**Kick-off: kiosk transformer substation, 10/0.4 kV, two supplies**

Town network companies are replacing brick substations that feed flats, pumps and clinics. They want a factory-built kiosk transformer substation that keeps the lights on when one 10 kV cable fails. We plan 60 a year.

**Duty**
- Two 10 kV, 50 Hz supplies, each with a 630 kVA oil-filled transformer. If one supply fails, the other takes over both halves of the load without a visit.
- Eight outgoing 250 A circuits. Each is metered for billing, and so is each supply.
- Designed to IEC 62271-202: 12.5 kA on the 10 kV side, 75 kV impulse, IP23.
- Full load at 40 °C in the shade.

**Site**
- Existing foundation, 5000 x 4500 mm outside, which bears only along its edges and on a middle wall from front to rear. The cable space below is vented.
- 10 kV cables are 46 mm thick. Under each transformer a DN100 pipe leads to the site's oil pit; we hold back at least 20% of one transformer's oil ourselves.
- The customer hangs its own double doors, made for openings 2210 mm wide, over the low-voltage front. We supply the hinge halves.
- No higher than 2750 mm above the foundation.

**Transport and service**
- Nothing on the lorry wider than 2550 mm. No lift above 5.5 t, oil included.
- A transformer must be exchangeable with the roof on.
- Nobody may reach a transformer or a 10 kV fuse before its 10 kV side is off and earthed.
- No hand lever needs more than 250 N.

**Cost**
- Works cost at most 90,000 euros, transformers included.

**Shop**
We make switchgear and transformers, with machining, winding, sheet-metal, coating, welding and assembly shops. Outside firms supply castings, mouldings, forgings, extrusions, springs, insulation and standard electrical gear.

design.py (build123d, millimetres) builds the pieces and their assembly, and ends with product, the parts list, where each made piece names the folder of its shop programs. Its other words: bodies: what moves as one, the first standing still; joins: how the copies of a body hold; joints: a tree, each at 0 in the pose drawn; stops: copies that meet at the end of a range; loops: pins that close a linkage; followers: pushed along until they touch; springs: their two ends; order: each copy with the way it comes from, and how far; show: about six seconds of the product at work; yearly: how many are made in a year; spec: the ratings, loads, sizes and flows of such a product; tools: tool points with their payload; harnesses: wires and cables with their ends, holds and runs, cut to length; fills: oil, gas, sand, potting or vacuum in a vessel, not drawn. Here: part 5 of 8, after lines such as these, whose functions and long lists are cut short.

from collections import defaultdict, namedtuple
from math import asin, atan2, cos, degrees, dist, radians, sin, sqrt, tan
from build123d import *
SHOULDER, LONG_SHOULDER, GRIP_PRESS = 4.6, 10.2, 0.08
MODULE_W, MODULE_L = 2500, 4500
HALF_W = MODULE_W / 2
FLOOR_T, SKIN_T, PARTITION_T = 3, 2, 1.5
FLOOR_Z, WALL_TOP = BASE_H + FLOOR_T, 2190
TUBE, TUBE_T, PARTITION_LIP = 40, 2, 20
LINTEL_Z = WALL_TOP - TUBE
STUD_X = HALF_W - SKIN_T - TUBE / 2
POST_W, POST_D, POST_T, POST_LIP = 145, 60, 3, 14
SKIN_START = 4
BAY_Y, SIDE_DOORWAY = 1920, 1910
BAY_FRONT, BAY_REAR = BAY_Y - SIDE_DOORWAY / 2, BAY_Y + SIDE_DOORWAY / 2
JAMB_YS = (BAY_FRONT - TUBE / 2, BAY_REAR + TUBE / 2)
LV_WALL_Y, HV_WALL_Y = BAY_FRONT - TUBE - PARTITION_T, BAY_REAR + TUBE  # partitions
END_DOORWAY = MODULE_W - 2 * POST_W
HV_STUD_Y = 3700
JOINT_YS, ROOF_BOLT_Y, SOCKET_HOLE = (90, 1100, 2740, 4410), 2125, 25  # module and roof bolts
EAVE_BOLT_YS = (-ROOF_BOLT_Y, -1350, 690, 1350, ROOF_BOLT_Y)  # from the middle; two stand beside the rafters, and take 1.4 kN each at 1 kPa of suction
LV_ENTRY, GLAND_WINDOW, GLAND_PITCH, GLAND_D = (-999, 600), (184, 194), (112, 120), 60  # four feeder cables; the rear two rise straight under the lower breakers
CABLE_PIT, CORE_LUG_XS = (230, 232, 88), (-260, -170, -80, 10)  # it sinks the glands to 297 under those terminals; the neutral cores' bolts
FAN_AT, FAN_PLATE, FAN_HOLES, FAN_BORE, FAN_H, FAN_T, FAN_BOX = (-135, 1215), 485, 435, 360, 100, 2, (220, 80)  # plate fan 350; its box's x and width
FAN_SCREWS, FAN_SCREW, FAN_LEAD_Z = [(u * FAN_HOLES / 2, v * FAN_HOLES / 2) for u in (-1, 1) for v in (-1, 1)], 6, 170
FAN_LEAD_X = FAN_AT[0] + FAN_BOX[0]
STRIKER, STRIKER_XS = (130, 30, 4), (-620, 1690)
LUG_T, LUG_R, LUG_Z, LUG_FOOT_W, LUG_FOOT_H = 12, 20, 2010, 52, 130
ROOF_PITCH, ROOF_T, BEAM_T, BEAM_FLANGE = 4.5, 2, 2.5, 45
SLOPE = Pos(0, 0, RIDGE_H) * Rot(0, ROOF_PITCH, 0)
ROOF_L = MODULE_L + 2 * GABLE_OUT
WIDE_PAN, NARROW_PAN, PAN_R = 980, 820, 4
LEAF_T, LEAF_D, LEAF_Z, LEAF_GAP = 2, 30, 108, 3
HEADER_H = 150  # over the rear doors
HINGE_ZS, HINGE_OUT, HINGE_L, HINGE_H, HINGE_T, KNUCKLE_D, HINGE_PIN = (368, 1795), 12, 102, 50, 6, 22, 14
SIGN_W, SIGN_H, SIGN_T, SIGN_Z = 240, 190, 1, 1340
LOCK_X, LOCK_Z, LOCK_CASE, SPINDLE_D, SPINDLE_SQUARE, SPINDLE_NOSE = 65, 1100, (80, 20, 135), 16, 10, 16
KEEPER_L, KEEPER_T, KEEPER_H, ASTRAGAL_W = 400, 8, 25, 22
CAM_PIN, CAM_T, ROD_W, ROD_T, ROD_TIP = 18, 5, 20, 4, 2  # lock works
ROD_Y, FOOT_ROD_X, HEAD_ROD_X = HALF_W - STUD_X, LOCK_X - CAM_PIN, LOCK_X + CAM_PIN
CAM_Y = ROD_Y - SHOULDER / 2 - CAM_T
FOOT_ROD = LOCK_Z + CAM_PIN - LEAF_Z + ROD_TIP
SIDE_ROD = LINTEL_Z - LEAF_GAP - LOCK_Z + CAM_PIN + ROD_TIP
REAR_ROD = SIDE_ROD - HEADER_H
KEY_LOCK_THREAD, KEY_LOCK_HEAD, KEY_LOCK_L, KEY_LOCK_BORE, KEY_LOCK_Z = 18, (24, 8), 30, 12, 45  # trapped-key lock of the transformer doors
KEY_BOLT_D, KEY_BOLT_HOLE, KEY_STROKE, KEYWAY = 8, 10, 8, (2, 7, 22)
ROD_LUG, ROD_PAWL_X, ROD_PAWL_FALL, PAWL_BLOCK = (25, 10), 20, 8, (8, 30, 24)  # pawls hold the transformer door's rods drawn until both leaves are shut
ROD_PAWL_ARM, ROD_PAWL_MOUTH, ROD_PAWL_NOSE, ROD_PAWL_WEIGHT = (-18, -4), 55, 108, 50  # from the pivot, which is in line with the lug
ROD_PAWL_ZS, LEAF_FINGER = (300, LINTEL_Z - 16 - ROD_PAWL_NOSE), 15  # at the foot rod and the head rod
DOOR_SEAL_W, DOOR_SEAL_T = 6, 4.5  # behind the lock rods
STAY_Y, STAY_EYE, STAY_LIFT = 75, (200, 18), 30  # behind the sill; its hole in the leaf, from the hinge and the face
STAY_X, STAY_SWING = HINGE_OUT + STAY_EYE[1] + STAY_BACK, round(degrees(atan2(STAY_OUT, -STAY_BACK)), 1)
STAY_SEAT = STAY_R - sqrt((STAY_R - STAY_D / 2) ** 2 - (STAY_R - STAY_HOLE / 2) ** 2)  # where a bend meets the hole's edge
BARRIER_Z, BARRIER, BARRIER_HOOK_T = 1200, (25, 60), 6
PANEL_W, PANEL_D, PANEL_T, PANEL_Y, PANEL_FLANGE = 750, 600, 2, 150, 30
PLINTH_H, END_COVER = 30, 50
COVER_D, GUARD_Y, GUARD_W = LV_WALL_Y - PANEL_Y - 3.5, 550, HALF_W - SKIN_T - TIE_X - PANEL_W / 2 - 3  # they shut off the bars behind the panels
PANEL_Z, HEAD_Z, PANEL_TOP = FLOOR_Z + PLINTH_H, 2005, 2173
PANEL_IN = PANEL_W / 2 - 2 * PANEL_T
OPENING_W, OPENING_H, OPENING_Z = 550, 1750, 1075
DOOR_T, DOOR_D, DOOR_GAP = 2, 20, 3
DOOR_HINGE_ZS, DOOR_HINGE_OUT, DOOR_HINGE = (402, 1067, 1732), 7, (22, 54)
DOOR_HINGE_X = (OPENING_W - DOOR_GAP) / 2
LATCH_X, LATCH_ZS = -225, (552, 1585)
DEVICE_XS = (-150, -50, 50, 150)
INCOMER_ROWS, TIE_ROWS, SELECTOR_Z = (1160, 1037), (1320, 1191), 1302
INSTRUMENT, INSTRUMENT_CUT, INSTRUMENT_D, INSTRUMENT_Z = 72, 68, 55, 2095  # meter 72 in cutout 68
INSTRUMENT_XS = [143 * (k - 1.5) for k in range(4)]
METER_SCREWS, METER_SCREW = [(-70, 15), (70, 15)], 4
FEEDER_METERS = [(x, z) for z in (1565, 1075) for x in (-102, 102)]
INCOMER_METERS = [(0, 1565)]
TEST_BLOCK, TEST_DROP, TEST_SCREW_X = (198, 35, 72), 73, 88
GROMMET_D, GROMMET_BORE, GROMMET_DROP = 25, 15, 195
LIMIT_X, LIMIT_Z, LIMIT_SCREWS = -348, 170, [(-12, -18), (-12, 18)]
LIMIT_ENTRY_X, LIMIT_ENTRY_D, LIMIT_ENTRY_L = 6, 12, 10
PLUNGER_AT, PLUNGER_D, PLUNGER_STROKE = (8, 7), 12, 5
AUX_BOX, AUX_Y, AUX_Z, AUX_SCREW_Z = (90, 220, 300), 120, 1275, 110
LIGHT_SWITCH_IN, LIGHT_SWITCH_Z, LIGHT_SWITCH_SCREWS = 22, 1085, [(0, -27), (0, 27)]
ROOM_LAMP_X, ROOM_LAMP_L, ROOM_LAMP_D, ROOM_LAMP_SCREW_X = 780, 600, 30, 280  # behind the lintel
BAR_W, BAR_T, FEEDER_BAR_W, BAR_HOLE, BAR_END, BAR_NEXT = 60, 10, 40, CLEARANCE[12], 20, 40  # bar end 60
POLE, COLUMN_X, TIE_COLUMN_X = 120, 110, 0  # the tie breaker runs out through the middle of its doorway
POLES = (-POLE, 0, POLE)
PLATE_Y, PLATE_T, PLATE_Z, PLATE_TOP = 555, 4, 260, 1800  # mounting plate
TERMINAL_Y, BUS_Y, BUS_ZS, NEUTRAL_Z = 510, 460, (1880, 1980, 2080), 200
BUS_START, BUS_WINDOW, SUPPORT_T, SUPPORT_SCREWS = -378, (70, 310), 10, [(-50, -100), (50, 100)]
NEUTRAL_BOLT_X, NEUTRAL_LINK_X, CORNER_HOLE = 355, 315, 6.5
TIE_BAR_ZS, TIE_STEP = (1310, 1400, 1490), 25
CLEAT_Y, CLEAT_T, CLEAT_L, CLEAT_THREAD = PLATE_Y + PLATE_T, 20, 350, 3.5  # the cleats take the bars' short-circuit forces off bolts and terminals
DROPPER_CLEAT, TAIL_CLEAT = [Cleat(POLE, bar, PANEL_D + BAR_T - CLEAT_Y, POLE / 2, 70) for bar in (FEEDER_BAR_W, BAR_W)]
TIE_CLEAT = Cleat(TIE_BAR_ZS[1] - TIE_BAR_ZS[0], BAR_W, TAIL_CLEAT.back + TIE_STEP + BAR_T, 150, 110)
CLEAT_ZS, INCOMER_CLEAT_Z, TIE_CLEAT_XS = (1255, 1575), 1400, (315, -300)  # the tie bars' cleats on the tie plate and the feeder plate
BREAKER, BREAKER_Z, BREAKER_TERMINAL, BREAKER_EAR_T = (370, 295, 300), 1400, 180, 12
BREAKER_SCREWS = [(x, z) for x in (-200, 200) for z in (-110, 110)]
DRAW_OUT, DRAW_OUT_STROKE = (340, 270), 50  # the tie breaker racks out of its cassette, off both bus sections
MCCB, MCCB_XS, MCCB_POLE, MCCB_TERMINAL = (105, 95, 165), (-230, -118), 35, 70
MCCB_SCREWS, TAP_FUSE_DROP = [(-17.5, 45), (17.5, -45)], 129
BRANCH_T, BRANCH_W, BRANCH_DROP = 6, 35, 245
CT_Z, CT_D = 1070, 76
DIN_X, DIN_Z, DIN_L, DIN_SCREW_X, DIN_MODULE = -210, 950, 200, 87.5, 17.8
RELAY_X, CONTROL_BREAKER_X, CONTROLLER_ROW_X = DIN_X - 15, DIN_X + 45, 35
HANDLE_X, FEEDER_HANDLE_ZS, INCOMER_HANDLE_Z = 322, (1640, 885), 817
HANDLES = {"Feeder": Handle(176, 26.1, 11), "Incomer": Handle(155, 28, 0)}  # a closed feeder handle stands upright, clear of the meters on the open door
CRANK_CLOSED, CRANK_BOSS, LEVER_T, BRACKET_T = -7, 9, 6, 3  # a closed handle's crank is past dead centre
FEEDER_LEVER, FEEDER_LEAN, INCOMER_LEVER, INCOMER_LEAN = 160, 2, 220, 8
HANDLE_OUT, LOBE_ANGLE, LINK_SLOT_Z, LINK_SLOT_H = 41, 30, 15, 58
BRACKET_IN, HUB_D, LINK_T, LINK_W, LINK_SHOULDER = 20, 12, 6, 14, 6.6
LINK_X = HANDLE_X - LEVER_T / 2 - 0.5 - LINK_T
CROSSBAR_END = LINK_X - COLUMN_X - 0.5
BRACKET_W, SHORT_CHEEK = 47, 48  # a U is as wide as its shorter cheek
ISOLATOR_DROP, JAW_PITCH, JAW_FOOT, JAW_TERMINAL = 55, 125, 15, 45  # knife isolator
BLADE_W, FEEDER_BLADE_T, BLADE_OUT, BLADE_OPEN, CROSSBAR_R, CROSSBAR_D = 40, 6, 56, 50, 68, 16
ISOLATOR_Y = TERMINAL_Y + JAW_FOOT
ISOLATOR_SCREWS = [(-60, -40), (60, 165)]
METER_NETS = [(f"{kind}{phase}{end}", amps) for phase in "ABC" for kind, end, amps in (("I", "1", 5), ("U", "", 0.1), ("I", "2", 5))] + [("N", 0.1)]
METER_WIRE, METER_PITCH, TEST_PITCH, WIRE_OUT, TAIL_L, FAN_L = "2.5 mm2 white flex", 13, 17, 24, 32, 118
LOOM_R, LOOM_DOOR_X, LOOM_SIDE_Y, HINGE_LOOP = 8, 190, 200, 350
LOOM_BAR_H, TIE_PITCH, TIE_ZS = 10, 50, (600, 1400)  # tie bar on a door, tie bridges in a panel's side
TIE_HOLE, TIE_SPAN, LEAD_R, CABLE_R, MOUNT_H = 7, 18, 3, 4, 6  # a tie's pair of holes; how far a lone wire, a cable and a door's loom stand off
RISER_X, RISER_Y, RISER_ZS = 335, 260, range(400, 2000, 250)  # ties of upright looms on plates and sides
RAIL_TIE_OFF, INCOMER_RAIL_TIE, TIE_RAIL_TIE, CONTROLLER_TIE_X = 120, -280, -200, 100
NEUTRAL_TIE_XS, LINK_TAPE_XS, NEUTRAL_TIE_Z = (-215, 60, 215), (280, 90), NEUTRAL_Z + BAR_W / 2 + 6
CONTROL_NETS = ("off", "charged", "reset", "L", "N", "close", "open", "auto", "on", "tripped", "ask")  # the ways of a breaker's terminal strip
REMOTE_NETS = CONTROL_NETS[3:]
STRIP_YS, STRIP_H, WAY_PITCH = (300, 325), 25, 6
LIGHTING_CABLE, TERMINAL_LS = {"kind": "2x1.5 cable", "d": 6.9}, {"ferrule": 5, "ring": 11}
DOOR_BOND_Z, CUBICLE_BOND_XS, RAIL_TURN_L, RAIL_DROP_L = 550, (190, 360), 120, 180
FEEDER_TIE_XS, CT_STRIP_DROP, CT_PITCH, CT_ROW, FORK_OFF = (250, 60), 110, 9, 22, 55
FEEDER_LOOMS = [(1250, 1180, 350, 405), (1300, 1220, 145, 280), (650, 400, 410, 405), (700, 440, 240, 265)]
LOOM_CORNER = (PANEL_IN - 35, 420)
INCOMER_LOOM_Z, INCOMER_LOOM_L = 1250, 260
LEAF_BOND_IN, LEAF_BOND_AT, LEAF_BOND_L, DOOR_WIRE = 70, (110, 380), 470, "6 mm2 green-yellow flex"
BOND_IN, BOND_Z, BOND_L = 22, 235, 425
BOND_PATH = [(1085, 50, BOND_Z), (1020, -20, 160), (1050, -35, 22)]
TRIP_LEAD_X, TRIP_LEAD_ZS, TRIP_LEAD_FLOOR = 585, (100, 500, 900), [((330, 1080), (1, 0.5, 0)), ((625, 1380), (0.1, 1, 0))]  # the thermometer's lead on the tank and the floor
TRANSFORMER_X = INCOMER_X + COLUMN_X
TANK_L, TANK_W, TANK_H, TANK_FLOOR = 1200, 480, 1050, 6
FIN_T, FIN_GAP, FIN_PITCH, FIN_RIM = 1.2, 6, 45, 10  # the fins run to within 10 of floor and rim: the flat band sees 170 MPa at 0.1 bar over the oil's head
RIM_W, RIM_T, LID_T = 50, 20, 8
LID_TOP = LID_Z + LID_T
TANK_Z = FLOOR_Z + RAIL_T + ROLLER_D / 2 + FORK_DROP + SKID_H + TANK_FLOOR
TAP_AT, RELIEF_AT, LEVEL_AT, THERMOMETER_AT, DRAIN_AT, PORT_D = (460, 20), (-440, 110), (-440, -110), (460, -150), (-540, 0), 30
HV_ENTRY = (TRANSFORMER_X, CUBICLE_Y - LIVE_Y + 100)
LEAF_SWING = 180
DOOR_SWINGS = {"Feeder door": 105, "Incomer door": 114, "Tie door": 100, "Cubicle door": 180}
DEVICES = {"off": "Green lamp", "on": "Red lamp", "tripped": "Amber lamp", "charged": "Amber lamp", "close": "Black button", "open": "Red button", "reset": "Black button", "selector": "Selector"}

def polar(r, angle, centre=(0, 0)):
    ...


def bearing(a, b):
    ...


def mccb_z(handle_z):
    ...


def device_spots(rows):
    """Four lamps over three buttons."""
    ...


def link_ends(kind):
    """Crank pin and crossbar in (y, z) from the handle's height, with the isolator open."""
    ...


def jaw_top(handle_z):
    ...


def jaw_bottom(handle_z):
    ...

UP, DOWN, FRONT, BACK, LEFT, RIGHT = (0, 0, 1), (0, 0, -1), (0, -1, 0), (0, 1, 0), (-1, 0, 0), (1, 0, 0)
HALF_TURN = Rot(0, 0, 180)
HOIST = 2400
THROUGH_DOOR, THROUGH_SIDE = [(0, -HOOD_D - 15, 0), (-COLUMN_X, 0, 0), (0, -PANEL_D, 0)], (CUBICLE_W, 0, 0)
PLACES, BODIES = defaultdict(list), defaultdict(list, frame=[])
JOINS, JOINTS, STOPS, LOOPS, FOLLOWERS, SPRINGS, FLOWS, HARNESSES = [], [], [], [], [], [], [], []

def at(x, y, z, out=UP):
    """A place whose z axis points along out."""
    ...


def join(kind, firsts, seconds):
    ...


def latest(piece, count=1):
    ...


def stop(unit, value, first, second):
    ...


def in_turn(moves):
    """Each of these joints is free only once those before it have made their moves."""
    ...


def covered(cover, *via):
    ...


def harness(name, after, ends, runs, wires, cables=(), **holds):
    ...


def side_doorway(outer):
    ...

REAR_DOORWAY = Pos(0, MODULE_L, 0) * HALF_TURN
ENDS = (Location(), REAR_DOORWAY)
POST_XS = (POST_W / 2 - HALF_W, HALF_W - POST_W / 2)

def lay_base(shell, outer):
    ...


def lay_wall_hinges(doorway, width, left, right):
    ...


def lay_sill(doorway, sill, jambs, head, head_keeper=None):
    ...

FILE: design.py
def lay_door_bond(shell, side, post):
    """The earth lead of a front door; the doors are hung on site."""
    stud = (side * (HALF_W - BOND_IN), POST_D, BOND_Z)
    screw, = shell.screw("Screw M6x10", BACK, stud)
    *bow, tip = [shell.point(side * x, y, z) for x, y, z in BOND_PATH]
    ends = {"post": shell.end(post, "ring M6", stud, (-side, 0, 0), BACK), "door": {"by": "open", "at": tip, "out": [-side, 0, 1]}}
    harness(f"{post} bond", screw, ends, [["post", BOND_L, *bow, "door"]], [["PE", "post.1", "door.1", "6 mm2 white flex"]])

def lay_fan(fan):
    (case,), side = fan.put("Bay fan", Location(), travel=HOIST), FAN_BOX[0] + FAN_BOX[1] / 2
    screws = fan.screw("Fan screw", UP, *[(x, y, FAN_T) for x, y in FAN_SCREWS])
    ends = {"fan": fan.end(case, "ferrule", (side, 0, FAN_LEAD_Z - FLOOR_Z), RIGHT, BACK), "floor": fan.end(screws[-1], "ring M6", (*FAN_SCREWS[-1], FAN_T), (1, -1, 0), UP)}
    harness(f"{fan.name} earth", screws[-1], ends, [["fan", "floor"]], [["PE", "fan.1", "floor.1", "2.5 mm2 green-yellow flex"]])


def lay_shell(shell, outer):
    """The welded body of a module; outer is the side of its transformer doors, -1 or 1."""
    floors, rails = lay_base(shell, outer)
    posts, lintels, studs, top_rails = [], [], {}, {}
    for frame, floor in zip(ENDS, floors[::2]):
        end, pair = shell.within("end", frame), []
        for piece, x in zip(("Left post", "Right post"), POST_XS):
            pair += end.put(piece, Pos(x, 0, FLOOR_Z), weld=[floor])
            end.put("Lug nut plate", Pos(x, POST_T, LUG_Z), travel=200, weld=pair[-1:])
        lintels += end.put("Lintel", Pos(0, TUBE / 2, LINTEL_Z + TUBE / 2), weld=pair)
        lay_wall_hinges(end, END_DOORWAY, *pair)
        posts.append(pair)
    for side in (-1, 1):
        studs[side] = shell.put("Stud", *[Pos(side * STUD_X, y, FLOOR_Z) for y in JAMB_YS + (HV_STUD_Y,) * (side == outer)])
        join("weld", studs[side], [floors[1], floors[1], floors[2]])
    for k, (piece, y) in enumerate((("Left LV partition" if outer < 0 else "Right LV partition", LV_WALL_Y), ("HV partition", HV_WALL_Y))):
        shell.put(piece, Pos(0, y, FLOOR_Z), travel=HOIST, weld=[studs[-1][k], studs[1][k], floors[2 * k]])
    for side in (-1, 1):
        top_rails[side] = shell.put("Top rail", Pos(side * STUD_X, 0, LINTEL_Z + TUBE / 2), weld=[*studs[side], posts[0][side > 0], posts[1][side < 0]])
    skins = {}
    for piece, side, y, first, last in (("Front skin", outer, SKIN_START, 0, 1), ("Rear skin", outer, BAY_REAR, 2, 3),
                                         ("Inner front skin", -outer, SKIN_START, 0, 2), ("Inner rear skin", -outer, JAMB_YS[1], 2, 3)):
        uprights = [posts[0][side > 0], *studs[side][:2], posts[1][side < 0]][first:last + 1]
        skins[piece], = shell.put(piece, Pos(side * (HALF_W - SKIN_T / 2), y, FLOOR_Z), way=(side, 0, 0), weld=[*floors[first:last], *uprights, *top_rails[side]])
    doorway, rear = shell.within("side", side_doorway(outer)), shell.within("rear", REAR_DOORWAY)
    lay_wall_hinges(doorway, SIDE_DOORWAY, *[skins["Front skin"], skins["Rear skin"]][::outer])
    header, = rear.put("Rear header", Pos(0, 0, LINTEL_Z - HEADER_H), way=FRONT, weld=[lintels[1], *posts[1]])
    keeper, = doorway.put("Door keeper", Pos(0, LEAF_D, LINTEL_Z - KEEPER_H), way=FRONT, weld=top_rails[outer])
    frames = lay_sill(doorway, floors[1], studs[outer][:2], *top_rails[outer], keeper), lay_sill(rear, floors[2], posts[1], header)
    shell.put("Striker", at(STRIKER_XS[outer > 0] - outer * HALF_W, TUBE / 2, LINTEL_Z, DOWN), way=FRONT, weld=lintels[:1])
    hooks = doorway.put("Barrier hook", *[Pos(s * (SIDE_DOORWAY / 2 - 3), LEAF_D + 2, BARRIER_Z) for s in (-1, 1)], path=[(0, 100, 0), (0, 0, HOIST)])
    join("weld", hooks, studs[outer][:2][::outer])
    shell.put("Gland plate", Pos(*LV_ENTRY, FLOOR_Z - CABLE_PIT[2]), travel=200, snap=[shell["Cable pit"]])
    shell.put("Cable gland", Pos(*HV_ENTRY, FLOOR_Z), weld=floors[2:])
    shell.screw("Partition grommet", FRONT, (FAN_LEAD_X, LV_WALL_Y, FAN_LEAD_Z))
    lay_fan(shell.within("fan", Pos(*FAN_AT, FLOOR_Z)))
    for side, post in zip((-1, 1), posts[0]):
        lay_door_bond(shell, side, post)
    if outer > 0:
        shell.put("Light switch", Pos(HALF_W - LIGHT_SWITCH_IN, POST_D, LIGHT_SWITCH_Z), path=[(-250, 0, 0), (0, -300, 0)])
        shell.screw("Screw M4x8", BACK, *[(HALF_W - LIGHT_SWITCH_IN + x, POST_D + 4, LIGHT_SWITCH_Z + z) for x, z in LIGHT_SWITCH_SCREWS])
        shell.put("Room lamp", Pos(ROOM_LAMP_X, TUBE, LINTEL_Z + TUBE / 2))
        shell.screw("Screw M4x8", BACK, *[(ROOM_LAMP_X + s * ROOM_LAMP_SCREW_X, TUBE + 4, LINTEL_Z + TUBE / 2) for s in (-1, 1)])
    else:
        shell.put("Tie guard", Pos(HALF_W - SKIN_T - GUARD_W / 2, GUARD_Y, FLOOR_Z), path=[(-100, 0, 0), (0, 0, HOIST)], weld=[skins["Inner front skin"], floors[0]])
    return floors, rails, frames, hooks


def lay_roof(roof, outer):
    """outer turns the module's y into the roof's."""
    beams = roof.put("Ridge beam", Location())
    rafters = roof.put("Rafter", *[Pos(0, outer * (y - MODULE_L / 2), 0) for y in (LV_WALL_Y + 6, HV_WALL_Y - 6)], way=RIGHT, weld=beams)
    beams += roof.put("Eave beam", Pos(MODULE_W, 0, 0), way=RIGHT, weld=rafters)
    roof.put("Weld nut", *[Pos(HALF_W - STUD_X, s * ROOF_BOLT_Y, BEAM_T) for s in (-1, 1)], way=RIGHT, weld=beams[:1])
    roof.put("Weld nut", *[Pos(HALF_W + STUD_X, outer * y, BEAM_T) for y in EAVE_BOLT_YS], way=LEFT, weld=beams[1:])
    edge, pans = -ROOF_L / 2, []
    for piece, width in [("Wide roof pan", WIDE_PAN)] * 3 + [("Narrow roof pan", NARROW_PAN)] * 2:
        pans += roof.put(piece, Pos(0, outer * (edge + width / 2), 0) * SLOPE, travel=300, weld=beams + pans[-1:])
        edge += width
    roof.put("Right gable", Pos(0, -ROOF_L / 2, 0), way=FRONT, travel=150, weld=beams + pans[::outer][:1])
    roof.put("Left gable", Pos(0, ROOF_L / 2, 0) * HALF_TURN, way=BACK, travel=150, weld=beams + pans[::outer][-1:])


def lay_lock(leaf_unit, sheet, locked):
    """A quarter turn shoots the rods into the sill and the head."""
    case = leaf_unit.within("", Pos(LOCK_X, 0, LOCK_Z))
    lock, span = case.within("lock", Rot(0, 0 if locked else 90, 0), moves=True), [-90, 0] if locked else [0, 90]
    housing = case.put("Keyed lock case", Location(), way=FRONT, weld=sheet)
    spindle = lock.put("Lock spindle", Location(), way=FRONT)
    lock.put("Lock cam", Pos(0, CAM_Y, 0), way=BACK)
    lock.screw("Screw M6x10", BACK, (0, CAM_Y + CAM_T, 0))
    case.joint(lock, (0, 0, 0), FRONT, span)
    for value in span:
        stop(lock, value, spindle[0], housing[0])
    return lock


def lay_lock_rods(leaf_unit, lock, kind, locked):
    shot = 2 * CAM_PIN * locked
    for s, piece, length in ((-1, "Side foot rod" if kind == "Side" else "Foot rod", FOOT_ROD), (1, f"{kind} head rod", SIDE_ROD if kind == "Side" else REAR_ROD)):
        rod = leaf_unit.within("head rod" if s > 0 else "foot rod", Pos(LOCK_X + s * CAM_PIN, ROD_Y, LOCK_Z + s * (shot - CAM_PIN)) * Rot(0, 90 - 90 * s, 0), moves=True)
        past_finger = [(ROD_W / 2, 0, 0), (0, 0, -ROD_PAWL_ZS[0])] * (piece == "Side foot rod")
        rod.put(piece, Location(), path=[(0, 0, -shot - KEEPER_H - ROD_W / 2), *past_finger, (0, 100, 0), (0, 0, s * HOIST)])
        leaf_unit.onto(lock).screw("Shoulder screw 8x4", BACK, (s * CAM_PIN, CAM_Y + CAM_T + SHOULDER, s * CAM_PIN))
        rod.joint(rod, (0, 0, 0), BACK, on=lock)
        rod.loop(rod, leaf_unit, (0, 0, length - shot - ROD_TIP - LEAF_T / 2), BACK, type="slot", along=rod.way(UP))


def lay_rod_pawls(leaf_unit, sheet, lifters):
    """The second leaf frees the foot rod, and the frame the head rod: so the lock turns, and gives up its key, only with both leaves shut."""
    for name, x, z, lifter in zip(("foot", "head"), (FOOT_ROD_X, HEAD_ROD_X), ROD_PAWL_ZS, lifters):
        seat = leaf_unit.within(name, Pos(x + ROD_PAWL_X, ROD_Y, z))
        pawl = seat.within("pawl", moves=True)
        seat.put("Pawl block", Location(), way=BACK, weld=[sheet])
        nose, = pawl.put("Rod pawl", Location(), way=BACK)
        seat.screw("Shoulder screw 8x4", LEFT, (-SHOULDER / 2, 0, 0), path=[(-15, 0, 0), (0, 100, 0)])
        seat.joint(pawl, (0, 0, 0), LEFT, [0, ROD_PAWL_FALL])
        stop(pawl, ROD_PAWL_FALL, nose, sheet)
        FOLLOWERS.append({"joint": pawl.name, "between": [nose, lifter], "toward": 1})


def lay_key_lock(unit, seat, shot, kind="Key", **interlock):
    lock = unit.within("", seat)
    bolt = lock.within(f"{kind.lower()} bolt", Pos(0, 0, -KEY_STROKE * shot), moves=True)
    pair = lock.put(f"{kind} lock", Location()) + bolt.also(f"{kind} bolt", Location())
    lock.joint(bolt, (0, 0, 0), UP if shot else DOWN, [0, KEY_STROKE], type="slide", holds_by=pair, **interlock)
    return bolt


def lay_stay(doorway, role, hand, width, sill, freed):
    """It lies stowed along the sill; lifted and swung out, it holds its leaf square to the wall."""
    stay = doorway.within(f"{role} stay", Pos(hand * (width / 2 - STAY_X), STAY_Y, FLOOR_Z) * Rot(0, 0, 90 + 90 * hand), moves=True)
    hook, = stay.put("Door stay", Pos(0, 0, STAY_SEAT))
    stay.joint(stay, (0, 0, 0), UP, {"slide": [0, STAY_LIFT], "turn": sorted((0, hand * STAY_SWING))}, on=doorway, type="turn-slide", holds_by="hand",
               after={**freed, f"{doorway.name} main leaf": 90, f"{doorway.name} {role} leaf": 90, f"{stay.name}.slide": STAY_LIFT})
    STOPS.extend({"joint": f"{stay.name}.slide", "at": lift, "between": [hook, sill]} for lift in (0, STAY_LIFT))


def lay_leaf_bond(doorway, leaf_unit, hand, width, sill):
    x, (y, z) = hand * (width / 2 - LEAF_BOND_IN), LEAF_BOND_AT
    ends = {"leaf": doorway.end(BODIES[leaf_unit.body][0], "weld", (x, LEAF_T, z), (0, 1, -0.5)), "sill": doorway.end(sill, "weld", (x, y, FLOOR_Z), UP)}
    harness(f"{leaf_unit.name} bond", "@" + leaf_unit.name, ends, [["leaf", LEAF_BOND_L, "sill"]], [["PE", "leaf.1", "sill.1", DOOR_WIRE]])


def lay_double_door(doorway, kind, width, frame, key_free=None):
    """The right leaf, seen from outside, has the lock. The transformer's stands locked, and opens only after the moves in key_free.
    The 10 kV room's has a cylinder lock, which pins the shot head rod until the operator's key draws it back."""
    leaves, locked, main = {}, bool(key_free), f"{doorway.name} main leaf"
    freed = {**key_free, f"{main} key bolt": KEY_STROKE, f"{main} lock": -90} if locked else {}
    doorway.put(f"{kind} door seal", Pos(0, LEAF_D - DOOR_SEAL_W, FLOOR_Z), way=FRONT, glue=frame.reveals)
    for hand, role, socket in ((-1, "second", "Left hinge socket"), (1, "main", "Right hinge socket")):
        unit = leaves[role] = doorway.aside(f"{role} leaf", moves=True)
        axis, middle = (hand * width / 2, -HINGE_OUT), hand * width / 4
        sheet = unit.put(f"{kind} {role} leaf", Pos(middle, 0, LEAF_Z))
        unit.put(socket, *[Pos(*axis, z + HINGE_H) for z in HINGE_ZS], way=FRONT, weld=sheet)
        if kind == "Side":
            unit.put("Louvre screen", Pos(middle, LEAF_T, 0), way=BACK, weld=sheet)
        if role == "main":
            lock = lay_lock(unit, sheet, locked)
        if locked and role == "second":
            finger, = unit.put("Leaf finger", Pos(0, 0, ROD_PAWL_ZS[0] + ROD_PAWL_NOSE), way=BACK, weld=sheet)
        elif locked:
            lay_rod_pawls(unit, sheet[0], (finger, frame.head_keeper))
        if kind == "Side":
            unit.put("Warning sign", Pos(middle, 0, SIGN_Z), way=FRONT, glue=sheet)
        lay_stay(doorway, role, hand, width, frame.sill, freed)
        doorway.fit(unit, path=[(0, 0, 45), (0, -300, 0)], turn={"at": doorway.point(*axis, 0), "axis": [0, 0, hand], "angle": 90})
        stop(unit, 0, sheet[0], frame.keeper)
        doorway.joint(unit, (*axis, LOCK_Z), (0, 0, hand), [0, LEAF_SWING], lifts_off=True)
        lay_leaf_bond(doorway, unit, hand, width, frame.sill)
    hung, seat = doorway.onto(leaves["main"]), at(HEAD_ROD_X, KEY_LOCK_HEAD[1] - LOCK_CASE[1], LOCK_Z + KEY_LOCK_Z, FRONT)
    lay_lock_rods(hung if locked else leaves["main"], lock, kind, locked)
    if locked:
        lay_key_lock(hung, seat, shot=True)
    else:
        lay_key_lock(leaves["main"], seat, shot=False, kind="Cylinder", after={lock.name: 90})
    in_turn({**freed, main: 90, leaves["second"].name: 90})


def lay_panel_door(panel, piece, front, hinge_zs=DOOR_HINGE_ZS, latch_zs=LATCH_ZS, middle=OPENING_Z, after=()):
    door, fittings = panel.within("door", moves=True), [Pos(DOOR_HINGE_X, -DOOR_HINGE_OUT, z) for z in hinge_zs]
    sheet = door.put(piece, Pos(0, 0, middle), way=FRONT)
    panel.put("Frame hinge", *fittings, way=FRONT, weld=front[:1])
    join("weld", door.also("Door hinge", *fittings), sheet * len(fittings))
    if piece != "Cubicle door":
        door.put("Loom bar", Pos(LOOM_DOOR_X, DOOR_T, DOOR_BOND_Z), way=BACK, weld=sheet)
        lay_hinge_bond(panel, door)
    door.screw("Latch body", FRONT, *[(LATCH_X, 0, z) for z in latch_zs], snap=sheet)
    latches = [door.within(f"latch {k + 1}", moves=True) for k in range(len(latch_zs))]
    panel.joint(door, (DOOR_HINGE_X, -DOOR_HINGE_OUT, middle), UP, [0, DOOR_SWINGS[piece]], after={**dict(after), **{latch.name: 90 for latch in latches}})
    stop(door, 0, sheet[0], front[1])
    for latch, z in zip(latches, latch_zs):
        latch.put("Latch cam", at(LATCH_X, 0, z, FRONT), way=BACK, travel=60)
        door.joint(latch, (LATCH_X, 0, z), FRONT, [0, 90])
    return door


def lay_front(panel, piece, z, stop_piece="Door stop", middle=OPENING_Z):
    front = panel.put(piece, Pos(0, 0, z), way=FRONT)
    return front + panel.put(stop_piece, Pos(-OPENING_W / 2, 0, middle), path=[(0, 30, 0), (0, 0, HOIST)], weld=front)


def lay_panel_frame(panel, kind, head):
    front = lay_front(panel, f"{kind} front", PANEL_Z)
    sides = panel.put("Left panel side", Pos(-PANEL_IN, 0, PANEL_Z), way=BACK, weld=front[:1])
    sides += panel.put("Right panel side", Pos(PANEL_IN, 0, PANEL_Z), way=BACK, weld=front[:1])
    head = panel.put(head, Pos(0, 0, HEAD_Z), way=FRONT, weld=sides)
    panel.placed["plate"] = panel.put(f"{kind} plate", Pos(0, PLATE_Y, PLATE_Z), travel=HOIST, weld=sides)
    panel.put("Bus support", Pos(-PANEL_IN, BUS_Y + BAR_T / 2, BUS_ZS[1]), travel=450)
    panel.screw("Screw M5x12", LEFT, *[(-PANEL_IN - PANEL_T, BUS_Y + BAR_T / 2 + y, BUS_ZS[1] + z) for y, z in SUPPORT_SCREWS])
    if kind != "Feeder":
        switch, plunger = panel.put("Limit switch", Pos(LIMIT_X, 0, LIMIT_Z), way=FRONT), panel.within("plunger", Pos(LIMIT_X, 0, LIMIT_Z), moves=True)
        plunger.joint(plunger, (PLUNGER_AT[0], -45, PLUNGER_AT[1]), BACK, [0, PLUNGER_STROKE], on=panel, type="slide", holds_by=switch + plunger.also("Limit plunger", Location()))
        panel.screw("Screw M4x35", FRONT, *[(LIMIT_X + x, -31, LIMIT_Z + z) for x, z in LIMIT_SCREWS])
    return front, sides, head


def plate_ties(panel, hand, zs, along, off=LOOM_R):
    return {f"{panel['plate']} {z}": panel.tie(panel["plate"], (hand * RISER_X, PLATE_Y - off, z), along) for z in zs}


def side_ties(panel, hand, zs, along):
    side = panel["Right panel side" if hand > 0 else "Left panel side"]
    return {f"side {z}": panel.tie(side, (hand * (PANEL_IN - LOOM_R), RISER_Y, z), along) for z in zs}


def hinge_ties(panel, level, sense):
    """At both ends of a hinge loop; sense is 1 for a loom that is laid from the door."""
    return {"door": panel.tie(panel["Loom bar"], (LOOM_DOOR_X, DOOR_T + LOOM_BAR_H + LOOM_R, level), (sense, 0, 0)),
            "side": panel.tie(panel["Right panel side"], (PANEL_IN - LOOM_R, LOOM_SIDE_Y, level), (0, sense, 0))}


def neutral_ring(panel, bolt, hand):
    """The end on a bolt of the neutral bar, and the point where its wire passes under the plate."""
    return (panel.end(bolt, "ring M8", (hand * NEUTRAL_BOLT_X, PANEL_D - PANEL_T, NEUTRAL_Z), UP, FRONT),
            panel.point(hand * (NEUTRAL_BOLT_X - 10), PLATE_Y, PLATE_Z - 15))


def column_x(panel):
    return TIE_COLUMN_X if panel.placed["Tie plate"] else COLUMN_X


def strip_end(panel, row, nets):
    """On the last ways of an air breaker's control strip."""
    x = column_x(panel) + WAY_PITCH * (len(CONTROL_NETS) - len(nets)) / 2
    return panel.end(panel["breaker"], "ferrule", (x, STRIP_YS[row], BREAKER_Z + BREAKER[2] / 2 + STRIP_H), UP, pitch=WAY_PITCH)


def breaker_mount(panel, along):
    """It holds a loom off the edge of the breaker's top."""
    return {"mount": panel.tape(panel["breaker"], (column_x(panel) - BREAKER[0] / 2 + LOOM_R, STRIP_YS[1], BREAKER_Z + BREAKER[2] / 2 + LOOM_R), along)}


def rail_end(panel, piece, x, out, pitch=WAY_PITCH, plug=None):
    return panel.end(panel[piece], plug or "ferrule", (x, PLATE_Y - 30, DIN_Z + 45 * out[2]), out, **({"fitted_in_place": True} if plug else {"pitch": pitch}))


def control_wire(panel, net, first, second, amps=0.1):
    return ["N" if net == "N" else f"{panel.name} {net}", first, second, f"1.5 mm2 {'blue' if net == 'N' else 'white'} flex", amps]


def lay_hinge_bond(panel, door):
    on_door, on_side = (LOOM_DOOR_X, DOOR_T + LOOM_BAR_H, DOOR_BOND_Z), (PANEL_IN, LOOM_SIDE_Y, DOOR_BOND_Z)
    screws = door.screw("Screw M4x5", BACK, on_door) + panel.screw("Screw M4x5", LEFT, on_side)
    ends = {"door": panel.end(screws[0], "ring M4", on_door, RIGHT, BACK), "side": panel.end(screws[1], "ring M4", on_side, FRONT, LEFT)}
    harness(f"{door.name} bond", screws[1], ends, [["door", HINGE_LOOP - 2 * TERMINAL_LS["ring"], "side"]], [["PE", "door.1", "side.1", "4 mm2 green-yellow flex"]])


def lay_meters(door, spots):
    meters = door.put("Meter", *[Pos(x, 0, z) for x, z in spots], way=FRONT)
    door.screw("Screw M4x10", FRONT, *[(x + dx, -6, z + dz) for x, z in spots for dx, dz in METER_SCREWS], travel=100)
    blocks = door.put("Test block", *[Pos(x, 0, z - TEST_DROP) for x, z in spots], way=FRONT)
    door.screw("Screw M4x35", FRONT, *[(x + s * TEST_SCREW_X, -31, z - TEST_DROP) for x, z in spots for s in (-1, 1)], travel=100)
    grommets = door.screw("Grommet", FRONT, *[(x, 0, z - GROMMET_DROP) for x, z in spots])
    for meter, test_block, (x, z) in zip(meters, blocks, spots):
        for phase, first, last in (("A", 0, 3), ("B", 3, 6), ("C", 6, 10)):
            middle = x + METER_PITCH * (first + last - len(METER_NETS)) / 2
            ends = {"meter": door.end(meter, "screw", (middle, -WIRE_OUT, z), DOWN, pitch=METER_PITCH),
                    "block": door.end(test_block, "screw", (middle, -WIRE_OUT, z - TEST_DROP + TEST_BLOCK[2] / 2), UP, pitch=METER_PITCH)}
            wires = [[f"{meter} {net}", f"meter.{k + 1}", f"block.{k + 1}", METER_WIRE, amps] for k, (net, amps) in enumerate(METER_NETS[first:last])]
            harness(f"{meter} tails {phase}", grommets[0], ends, [["meter", TAIL_L, "block"]], wires)
    return blocks


def lay_metering(panel, after, test_block, spot, length, level, holds, ends, runs, pins):
    """A loom from a test block through the door and round its hinge to the panel's side; holds, ends and runs go on from there."""
    (x, z), grommet = spot, panel.placed["Grommet"][panel.placed["Test block"].index(test_block)]
    ends = {"block": panel.end(test_block, "screw", (x, -WIRE_OUT, z - TEST_DROP - TEST_BLOCK[2] / 2), DOWN, pitch=TEST_PITCH), **ends}
    runs = [covered("white sleeve", "block", FAN_L, "grommet", length, "door"), covered("white spiral", "door", HINGE_LOOP, "side"), *runs]
    wires = [["N" if net == "N" else f"{test_block} {net}", f"block.{k + 1}", pin, METER_WIRE, amps] for k, ((net, amps), pin) in enumerate(zip(METER_NETS, pins))]
    harness(f"{test_block} loom", after, ends, runs, wires, grommet={"by": grommet, **panel.fork((x, DOOR_T / 2, z - GROMMET_DROP), BACK)}, **hinge_ties(panel, level, 1), **holds)


def lay_devices(panel, door, devices, rows, *more_spots):
    """Lamps, buttons and selector, and their loom round the hinge to the breaker."""
    spots, level = dict(zip(devices, [*device_spots(rows), *more_spots])), round(sum(rows) / 2 / TIE_PITCH) * TIE_PITCH
    ends, riser = {"strip": strip_end(door, 0, CONTROL_NETS)}, side_ties(door, 1, RISER_ZS[5:3:-1], DOWN)
    mounts = {f"mount {k}": door.tape(BODIES[door.body][0], (x + 50, DOOR_T + MOUNT_H, level), LEFT) for k, x in enumerate(DEVICE_XS[:3])}
    over = [door.point(PANEL_IN - 9 * LOOM_R, RISER_Y, INCOMER_LOOM_Z - TIE_PITCH / 2)] * (level < INCOMER_LOOM_Z)
    runs = [covered("white ties", "strip", *riser, *over, "side"), covered("white spiral", "side", HINGE_LOOP, "door"), covered("white ties", "door", *reversed(mounts))]
    for name, (x, z) in spots.items():
        out = DOWN if z > level else UP
        ends[name] = door.end(*door.screw(DEVICES[name], FRONT, (x, 0, z), travel=140), "ferrule", (x, 36, z + 10 * out[2]), out, pitch=WAY_PITCH)
        runs.append([[*mounts, "door"][sum(x >= column for column in DEVICE_XS[1:])], name])
    nuts = door.screw("Ring nut", BACK, *[(x, DOOR_T, z) for x, z in spots.values()], travel=80)
    way = {net: f"strip.{k}" for k, net in enumerate(CONTROL_NETS, 1)}
    chains = {**{name: [way[name], f"{name}.1"] for name in devices if name in way and name != "close"},
              "auto": [way["auto"], "selector.1"], "hand": ["selector.3", "close.2"], "ask": [way["ask"], "close.1"],
              "N": [way["N"], *[f"{name}.2" for name in devices[3::-1]]], "L": [way["L"], *[f"{name}.2" for name in devices[5:]]]}
    wires = [control_wire(panel, net, *pins) for net, chain in chains.items() for pins in zip(chain, chain[1:])]
    harness(f"{door.name} controls", nuts[0], ends, runs, wires, **riser, **hinge_ties(door, level, -1), **mounts)


def lay_rail(panel, x, devices):
    rail = panel.put("DIN rail", Pos(x, PLATE_Y, DIN_Z), way=FRONT)
    panel.screw("Screw M5x12", FRONT, *[(x + s * DIN_SCREW_X, PLATE_Y - 1, DIN_Z) for s in (-1, 1)])
    for piece, along in devices.items():
        panel.put(piece, Pos(along, PLATE_Y - 7.5, DIN_Z), way=FRONT, snap=rail)


def lay_isolator(panel, name, z, front, kind):
    """A three-pole knife switch, and the handle that works it through a crank and a link."""
    base = panel.within(f"{name} isolator", Pos(COLUMN_X, ISOLATOR_Y, z - ISOLATOR_DROP))
    blades = base.within("blades", Pos(0, -BLADE_OUT, 0) * Rot(BLADE_OPEN, 0, 0), moves=True)
    pair = base.put(f"{kind} isolator", Location(), path=THROUGH_DOOR) + blades.also(f"{kind} blades", Location())
    base.screw("Bolt M8x40", FRONT, *[(x, 0, dz) for x, dz in ISOLATOR_SCREWS])

    drive = panel.within(name, Pos(0, 0, z))
    drive.put("Feeder bracket" if kind == "Feeder" else "Sector bracket", Pos(HANDLE_X, 0, 0), way=FRONT, weld=front[:1])
    crank, crossbar = link_ends(kind)
    handle = drive.aside("handle", moves=True)
    link = handle.within("link", Pos(LINK_X, *crank) * Rot(bearing(crank, crossbar), 0, 0), moves=True)
    pivot = Pos(HANDLE_X, -HANDLE_OUT, 0)
    lever = handle.put(f"{kind} lever", pivot)
    handle.screw("Lever hub", RIGHT, (HANDLE_X - BRACKET_IN + 0.2, -HANDLE_OUT, 0), weld=lever)
    grip, lean, length = ("Ball knob", FEEDER_LEAN, FEEDER_LEVER) if kind == "Feeder" else ("Long grip", INCOMER_LEAN, INCOMER_LEVER)
    handle.put(grip, pivot * Rot(-lean, 0, 0) * Pos(0, 0, -length), way=(0, *polar(1, 270 - lean)), travel=length, press=lever)
    link.put("Feeder link" if kind == "Feeder" else "Isolator link", Location(), way=LEFT)
    handle.screw("Shoulder screw 8x6", LEFT, (HANDLE_X - LEVER_T / 2 - LINK_SHOULDER, *crank))
    drive.fit(handle, way=(0, *polar(1, bearing(crossbar, crank))), travel=600)
    drive.screw("Shoulder screw 8x50", RIGHT, (HANDLE_X - BRACKET_IN + BRACKET_W + BRACKET_T, -HANDLE_OUT, 0))
    panel.onto(blades).screw("Crossbar screw", RIGHT, (CROSSBAR_END + LINK_SHOULDER, 0, CROSSBAR_R), path=[(20, 0, 0), (0, -200, 60), (-200, 0, 0), (0, -400, 0)])
    drive.joint(handle, (HANDLE_X, -HANDLE_OUT, 0), LEFT, [0, HANDLES[kind].throw])
    link.joint(link, (0, 0, 0), RIGHT, on=handle)
    base.joint(blades, (0, -BLADE_OUT, 0), LEFT, holds_by=pair)
    drive.loop(link, blades, (LINK_X, *crossbar), RIGHT)


def lay_breaker(panel, withdrawable=False):
    place = Pos(column_x(panel), PLATE_Y, BREAKER_Z)
    panel.placed["breaker"] = fixed = panel.put("Tie cassette" if withdrawable else "Air breaker", place, path=THROUGH_DOOR[::2] if withdrawable else THROUGH_DOOR)
    if withdrawable:
        truck = panel.within("breaker", place, moves=True)
        truck.joint(truck, (0, -BREAKER[1] / 2, 0), FRONT, [0, DRAW_OUT_STROKE], on=panel, type="slide", holds_by=fixed + truck.also("Tie breaker", Location()))
    panel.screw("Bolt M8x20", FRONT, *[(column_x(panel) + x, PLATE_Y - BREAKER_EAR_T, BREAKER_Z + z) for x, z in BREAKER_SCREWS])
    for x, phase in zip(POLES, "ABC"):
        panel.put(f"Breaker riser {phase}", terminal(panel, x, BREAKER_Z + BREAKER_TERMINAL), travel=800)
    terminal_bolts(panel, BREAKER_Z + BREAKER_TERMINAL)


def terminal(panel, x, z, thick=BAR_T):
    return Pos(column_x(panel) + x, TERMINAL_Y - thick / 2, z)


def terminal_bolts(panel, z, thick=BAR_T):
    panel.screw("Bar bolt M12x25", FRONT, *[(column_x(panel) + x, TERMINAL_Y - thick, z) for x in POLES])


def level_cleats(panel, zs=CLEAT_ZS):
    return [Pos(column_x(panel), CLEAT_Y, z) for z in zs]


def lay_cleat_caps(unit, piece, cleat, places):
    """Two bolts, tightened to 5 N m, draw cap, bars and comb to the back of the mounting plate."""
    unit.put(piece, *places, way=BACK)
    unit.put(f"Bolt M8x{cleat.bolt_l}", *[place * at(s * cleat.bolt_x, cleat.bolt_l - CLEAT_THREAD, 0, BACK) for place in places for s in (-1, 1)], way=BACK, travel=150)


def lay_tie_bars(panel, hand):
    """One module's half of the bus tie, which travels with its board; hand is the side of the module joint."""
    cleat, face = [Pos(TIE_CLEAT_XS[hand < 0], CLEAT_Y, TIE_BAR_ZS[1]) * Rot(0, 90, 0)], PANEL_D + BAR_T
    laps = [(column_x(panel) + x, z) for x, z in zip(POLES, TIE_BAR_ZS)]
    panel.put("Tie cleat", *cleat, way=BACK)
    for piece, (x, z) in zip(("Long tie bar", "Tie bar", "Short tie bar")[::hand], laps):
        panel.put(piece, Pos(x, face + BAR_T / 2, z) * Rot(0, 90 - 90 * hand, 0), way=BACK)
    bar_joints(panel, BACK, 2, *[(x, face + BAR_T, z) for x, z in laps], nut_way=[(0, -20, 0), (-hand * POLE / 2, 0, 0), (0, 200, 0)])
    lay_cleat_caps(panel, "Tie cleat cap", TIE_CLEAT, cleat)


def lay_feeder_panel(panel):
    (front, sides, _), breakers = lay_panel_frame(panel, "Feeder", "Plain head"), []
    bar, = panel.put("Check bar", Pos(0, PANEL_T + TUBE / 2, OPENING_Z + (OPENING_H + TUBE) / 2), path=[(0, 40, 0), (0, 0, HOIST)], weld=front[:1] + sides)
    panel.put("Cable hood", Pos(0, PLATE_Y, 0), way=FRONT, weld=[panel["plate"]])
    for name, z in zip(("upper", "lower"), FEEDER_HANDLE_ZS):
        lay_isolator(panel, name, z, front, "Feeder")
        for x, phase in zip(POLES, "ABC"):
            panel.put(f"Branch {phase}", terminal(panel, x, jaw_bottom(z), BRANCH_T), path=[(0, -25, 0), (0, 0, -BRANCH_DROP), (0, -250, 0)])
        terminal_bolts(panel, jaw_bottom(z), BRANCH_T)
        breakers += panel.put("Feeder breaker", *[Pos(x, PLATE_Y, mccb_z(z)) for x in MCCB_XS], path=[(0, 0, -30), (0, -200, 0)])
        panel.screw("Screw M5x16", FRONT, *[(x + dx, PLATE_Y - 10, mccb_z(z) + dz) for x in MCCB_XS for dx, dz in MCCB_SCREWS], travel=150)
    panel.put("Dropper cleat", *level_cleats(panel), way=BACK)
    for x, phase in zip(POLES, "ABC"):
        panel.put(f"Dropper {phase}", terminal(panel, x, jaw_top(FEEDER_HANDLE_ZS[1])), path=[(0, 0, 55), (0, 250, 0)])
        panel.put(f"Feeder riser {phase}", terminal(panel, x, jaw_top(FEEDER_HANDLE_ZS[0])), way=FRONT, travel=200)
    for z in FEEDER_HANDLE_ZS:
        terminal_bolts(panel, jaw_top(z))
    lay_cleat_caps(panel, "Cleat cap", DROPPER_CLEAT, level_cleats(panel))
    door = lay_panel_door(panel, "Feeder door", front)
    swing, edge = DOOR_SWINGS["Feeder door"], Pos(DOOR_HINGE_X, -DOOR_HINGE_OUT, OPENING_Z + OPENING_H / 2 - DOOR_GAP - DOOR_T)
    stop(door, swing, *door.put("Door check", edge * Rot(0, 0, -swing), path=[(0, 50, 0), (0, 0, HOIST)], weld=[panel["Feeder door"]]), bar)
    modules = [(x, mccb_z(z) - CT_STRIP_DROP) for z in FEEDER_HANDLE_ZS for x in MCCB_XS]
    for test_block, spot, breaker, (x, z), (level, low, first, last) in zip(lay_meters(door, FEEDER_METERS), FEEDER_METERS, breakers, modules, FEEDER_LOOMS):
        holds = {f"plate {k}": panel.tie(panel["plate"], (along, PLATE_Y - LOOM_R, low), LEFT) for k, along in enumerate(FEEDER_TIE_XS)}
        ends = {"CT": panel.end(breaker, "screw", (x, PLATE_Y + 8 - MCCB[1], z), FRONT, pitch=CT_PITCH)}
        runs = [covered("white sleeve", "side", panel.point(*LOOM_CORNER, (level + 2 * low) / 3), "plate 0", "plate 1", last, "CT")]
        lay_metering(panel, panel["Grommet"], test_block, spot, first, level, holds, ends, runs, [f"CT.{k + 1}" for k in range(len(METER_NETS))])
    return sides


def lay_feeder_neutrals(panel, bolt):
    """The meters' neutral loops through the current transformer modules."""
    holds, (ring_end, under) = plate_ties(panel, -1, RISER_ZS[:3], UP, LEAD_R), neutral_ring(panel, bolt, -1)
    ends, runs, wires = {"N": ring_end}, [["N", under, *holds]], []
    for k, (level, z, tie) in enumerate(zip(("upper", "lower"), FEEDER_HANDLE_ZS, list(holds)[::-2])):
        for n, x in enumerate(MCCB_XS):
            ends[f"{level} {n}"] = panel.end(panel.placed["Feeder breaker"][2 * k + n], "ferrule", (x - 4 * CT_PITCH, PLATE_Y + 8 - MCCB[1], mccb_z(z) - CT_STRIP_DROP + CT_ROW), FRONT)
        first = Vector(ends[f"{level} 0"]["at"])
        runs += [covered("white sleeve", tie, list(first + Vector(-45, -20, 0)), f"{level} 0"), covered("white sleeve", f"{level} 0", f"{level} 1")]
        wires += [control_wire(panel, "N", "N.1", f"{level} 0.1"), control_wire(panel, "N", f"{level} 0.1", f"{level} 1.1")]
    harness(f"{panel.name} neutrals", bolt, ends, runs, wires, **holds)

def ct_fans(panel, z, hand):
    """Ends on one core of the three current transformers, and the forks of a loom that comes to them from the side hand.
    Each has a voltage tap between its two terminals."""
    face, poles = TERMINAL_Y - BAR_T / 2 - CT_D / 2, list(zip("ABC", POLES, panel.placed["Incomer CT"]))[::-hand]
    ends = {phase: panel.end(transformer, "screw", (COLUMN_X + x, face, z), FRONT, pitch=2 * CT_PITCH) for phase, x, transformer in poles}
    return ends, {f"fork {phase}": panel.fork((COLUMN_X + x + hand * FORK_OFF, face - FORK_OFF, z), (-hand, 0, 0)) for phase, x, _ in poles[:2]}


def lay_incomer_loom(panel, bolt):
    (ends, forks), (ends["N"], under) = ct_fans(panel, CT_Z, 1), neutral_ring(panel, bolt, 1)
    top, down = plate_ties(panel, 1, RISER_ZS[3:4], DOWN), plate_ties(panel, 1, RISER_ZS[2::-1], DOWN, LEAD_R)
    runs = [covered("white ties", "side", *top, *forks, "A"), *[[fork, fork[-1]] for fork in forks], [*top, *down, under, "N"]]
    pins = [f"{phase}.{k}" for phase in "ABC" for k in (1, 2, 3)] + ["N.1"]
    lay_metering(panel, bolt, panel["Test block"], INCOMER_METERS[0], INCOMER_LOOM_L, INCOMER_LOOM_Z, {**top, **down, **forks}, ends, runs, pins)


def lay_instrument_loom(panel, instruments):
    """The second cores feed three ammeters; the voltage taps feed the voltmeter and the control breaker."""
    (ends, forks), riser = ct_fans(panel, CT_Z - CT_ROW, -1), side_ties(panel, -1, RISER_ZS[:2:-1], DOWN)
    dials = [f"dial {k}" for k in range(len(instruments))]
    ends.update({dial: panel.end(copy, "ferrule", (x, INSTRUMENT_D, INSTRUMENT_Z), BACK, pitch=2 * CT_PITCH) for dial, copy, x in zip(dials, instruments, INSTRUMENT_XS)})
    ends["breaker"] = rail_end(panel, "Control breaker", CONTROL_BREAKER_X, UP, DIN_MODULE)
    behind = {f"behind {k}": panel.fork((x - FORK_OFF, INSTRUMENT_D + FORK_OFF, INSTRUMENT_Z), LEFT) for k, x in enumerate(INSTRUMENT_XS[:3])}
    above = panel.tie(panel["plate"], (INCOMER_RAIL_TIE, PLATE_Y - LOOM_R, DIN_Z + RAIL_TIE_OFF), RIGHT)
    runs = [covered("white ties", dials[-1], *reversed(behind), *riser, "rail", *forks, "C"), ["rail", RAIL_DROP_L, "breaker"], *map(list, zip(dials, behind)), *[[fork, fork[-1]] for fork in forks]]
    wires = [[f"{panel.name} I{phase}{k}", f"{phase}.{2 * k - 1}", f"{dial}.{k}", METER_WIRE, 5] for phase, dial in zip("ABC", dials) for k in (1, 2)]
    wires += [control_wire(panel, f"U{phase}", f"{phase}.2", f"{end}.{k}") for end, phases in (("breaker", "ABC"), (dials[-1], "AB")) for k, phase in enumerate(phases, 1)]
    harness(f"{panel.name} instruments", instruments[0], ends, runs, wires, rail=above, **riser, **forks, **behind)


def lay_incomer_panel(panel):
    front, sides, head = lay_panel_frame(panel, "Incomer", "Instrument head")
    lay_isolator(panel, "main", INCOMER_HANDLE_Z, front, "Incomer")
    lay_breaker(panel)
    for x, phase in zip(POLES, "ABC"):
        link = panel.aside(f"link {phase}")
        bar = link.put("Breaker link", terminal(panel, x, jaw_top(INCOMER_HANDLE_Z)))
        panel.placed["Incomer CT"] += link.put("Incomer CT", terminal(panel, x, CT_Z), travel=300, clamp=bar)
        panel.fit(link, FRONT, 350)
    panel.put("Tail cleat", *level_cleats(panel, [INCOMER_CLEAT_Z]), way=BACK)
    panel.put("Incomer tail", *[terminal(panel, x, jaw_bottom(INCOMER_HANDLE_Z)) for x in POLES], path=[(0, 0, -55), (0, 250, 0)])
    for z in (jaw_bottom(INCOMER_HANDLE_Z), jaw_top(INCOMER_HANDLE_Z), BREAKER_Z - BREAKER_TERMINAL):
        terminal_bolts(panel, z)
    lay_cleat_caps(panel, "Cleat cap", TAIL_CLEAT, level_cleats(panel, [INCOMER_CLEAT_Z]))
    lay_rail(panel, DIN_X, {"Voltage relay": RELAY_X, "Control breaker": CONTROL_BREAKER_X})
    lay_instrument_loom(panel, panel.screw("Instrument", FRONT, *[(x, 0, INSTRUMENT_Z) for x in INSTRUMENT_XS], travel=140, snap=head))
    door = lay_panel_door(panel, "Incomer door", front)
    lay_meters(door, INCOMER_METERS)
    lay_devices(panel, door, list(DEVICES), INCOMER_ROWS, (0, SELECTOR_Z))
    return sides


def lay_tie_panel(panel):
    front, sides, _ = lay_panel_frame(panel, "Tie", "Plain head")
    lay_breaker(panel, withdrawable=True)
    panel.put("Tail cleat", *level_cleats(panel), way=BACK)
    panel.put("Tie tail", *[terminal(panel, x, BREAKER_Z - BREAKER_TERMINAL) for x in POLES], path=[(0, 0, -55), (0, 250, 0)])
    terminal_bolts(panel, BREAKER_Z - BREAKER_TERMINAL)
    lay_cleat_caps(panel, "Cleat cap", TAIL_CLEAT, level_cleats(panel))
    lay_rail(panel, 0, {"Transfer controller": 0})
    holds = {"rail": panel.tie(panel["plate"], (TIE_RAIL_TIE, PLATE_Y - LOOM_R, DIN_Z + RAIL_TIE_OFF), LEFT), **plate_ties(panel, -1, RISER_ZS[3:5], UP),
             "cassette": panel.tape(panel["breaker"], (TIE_COLUMN_X - BREAKER[0] / 2 - LOOM_R, PLATE_Y - BREAKER[1] / 2, BREAKER_Z + BREAKER[2] / 2 - 20), FRONT), **breaker_mount(panel, RIGHT)}
    ends = {"controller": rail_end(panel, "Transfer controller", 0, UP), "strip": strip_end(panel, 1, REMOTE_NETS)}
    wires = [control_wire(panel, net, f"controller.{k}", f"strip.{k}") for k, net in enumerate(REMOTE_NETS, 1)]
    harness(f"{panel.name} breaker", panel["Transfer controller"], ends, [covered("white ties", "controller", *holds, "strip")], wires, **holds)
    (ends, sill), holds = door_alarm(panel), plate_ties(panel, -1, RISER_ZS[2::-1], DOWN, CABLE_R)
    ends["controller"] = rail_end(panel, "Transfer controller", -CONTROLLER_ROW_X - 3 * WAY_PITCH, UP)
    wires = [control_wire(panel, net, f"controller.{k}", f"alarm.{k}") for k, net in enumerate(("L", "shut"), 1)]
    harness(f"{panel.name} alarm", panel["Transfer controller"], ends, [covered("grey sleeve", "controller", *holds, *sill, "alarm")], wires, **holds, **sill)
    lay_devices(panel, lay_panel_door(panel, "Tie door", front), [name for name in DEVICES if name != "reset"], TIE_ROWS)
    return sides


def door_alarm(panel):
    """The end on a panel's limit switch, and the tie before it."""
    end = panel.end(panel["Limit switch"], "lead", (LIMIT_X + LIMIT_ENTRY_X, LIMIT_ENTRY_L, LIMIT_Z), BACK, pitch=WAY_PITCH)
    return {"alarm": end}, {"alarm tie": panel.tie(panel["Left panel side"], (CABLE_R - PANEL_IN, RISER_Y, LIMIT_Z), FRONT)}


def neutral_ties(panel, bar, xs, along):
    return {f"{panel.name} bar {x}": panel.tie(bar, (x, PANEL_D + BAR_T / 2, NEUTRAL_TIE_Z), along) for x in xs}


def under_plate(panel, x):
    return panel.point(x, PLATE_Y - LOOM_R, PLATE_Z - 5)


def cover_ties(panel, places, along, off=CABLE_R):
    return {f"cover {z:g}": panel.tie(*latest("End cover"), (PANEL_W / 2 + END_COVER + off, y, z), along) for y, z in places}


def box_end(panel, out):
    return panel.end(*latest("Auxiliary box"), "ferrule", (PANEL_W / 2 + END_COVER + 25, AUX_Y + 80, AUX_Z + out[2] * AUX_BOX[2] / 2), out, BACK, pitch=WAY_PITCH)


def trip_lead(module, floor):
    """The end on the transformer's thermometer, and the clips over the floor and up the tank that lead to it."""
    tank, (x, y), wall = module.within("tank", Pos(TRANSFORMER_X, BAY_Y, TANK_Z)), THERMOMETER_AT, -TANK_W / 2 - FIN_T - LOOM_R
    clips = {f"floor {k}": module.tape(floor, (*spot, FLOOR_Z + LOOM_R), along) for k, (spot, along) in enumerate(TRIP_LEAD_FLOOR)}
    clips.update({f"tank {z}": tank.tape(*latest("Long fin wall"), (TRIP_LEAD_X, wall, z), UP) for z in TRIP_LEAD_ZS})
    clips["rim"] = tank.tape(*latest("Tank rim"), (TRIP_LEAD_X, -TANK_W / 2 - RIM_W - LOOM_R, TANK_H + RIM_T / 2), UP)
    return tank.end(*latest("Thermometer"), "ferrule", (x, y - 8, LID_TOP + 28), FRONT, UP, pitch=WAY_PITCH), clips
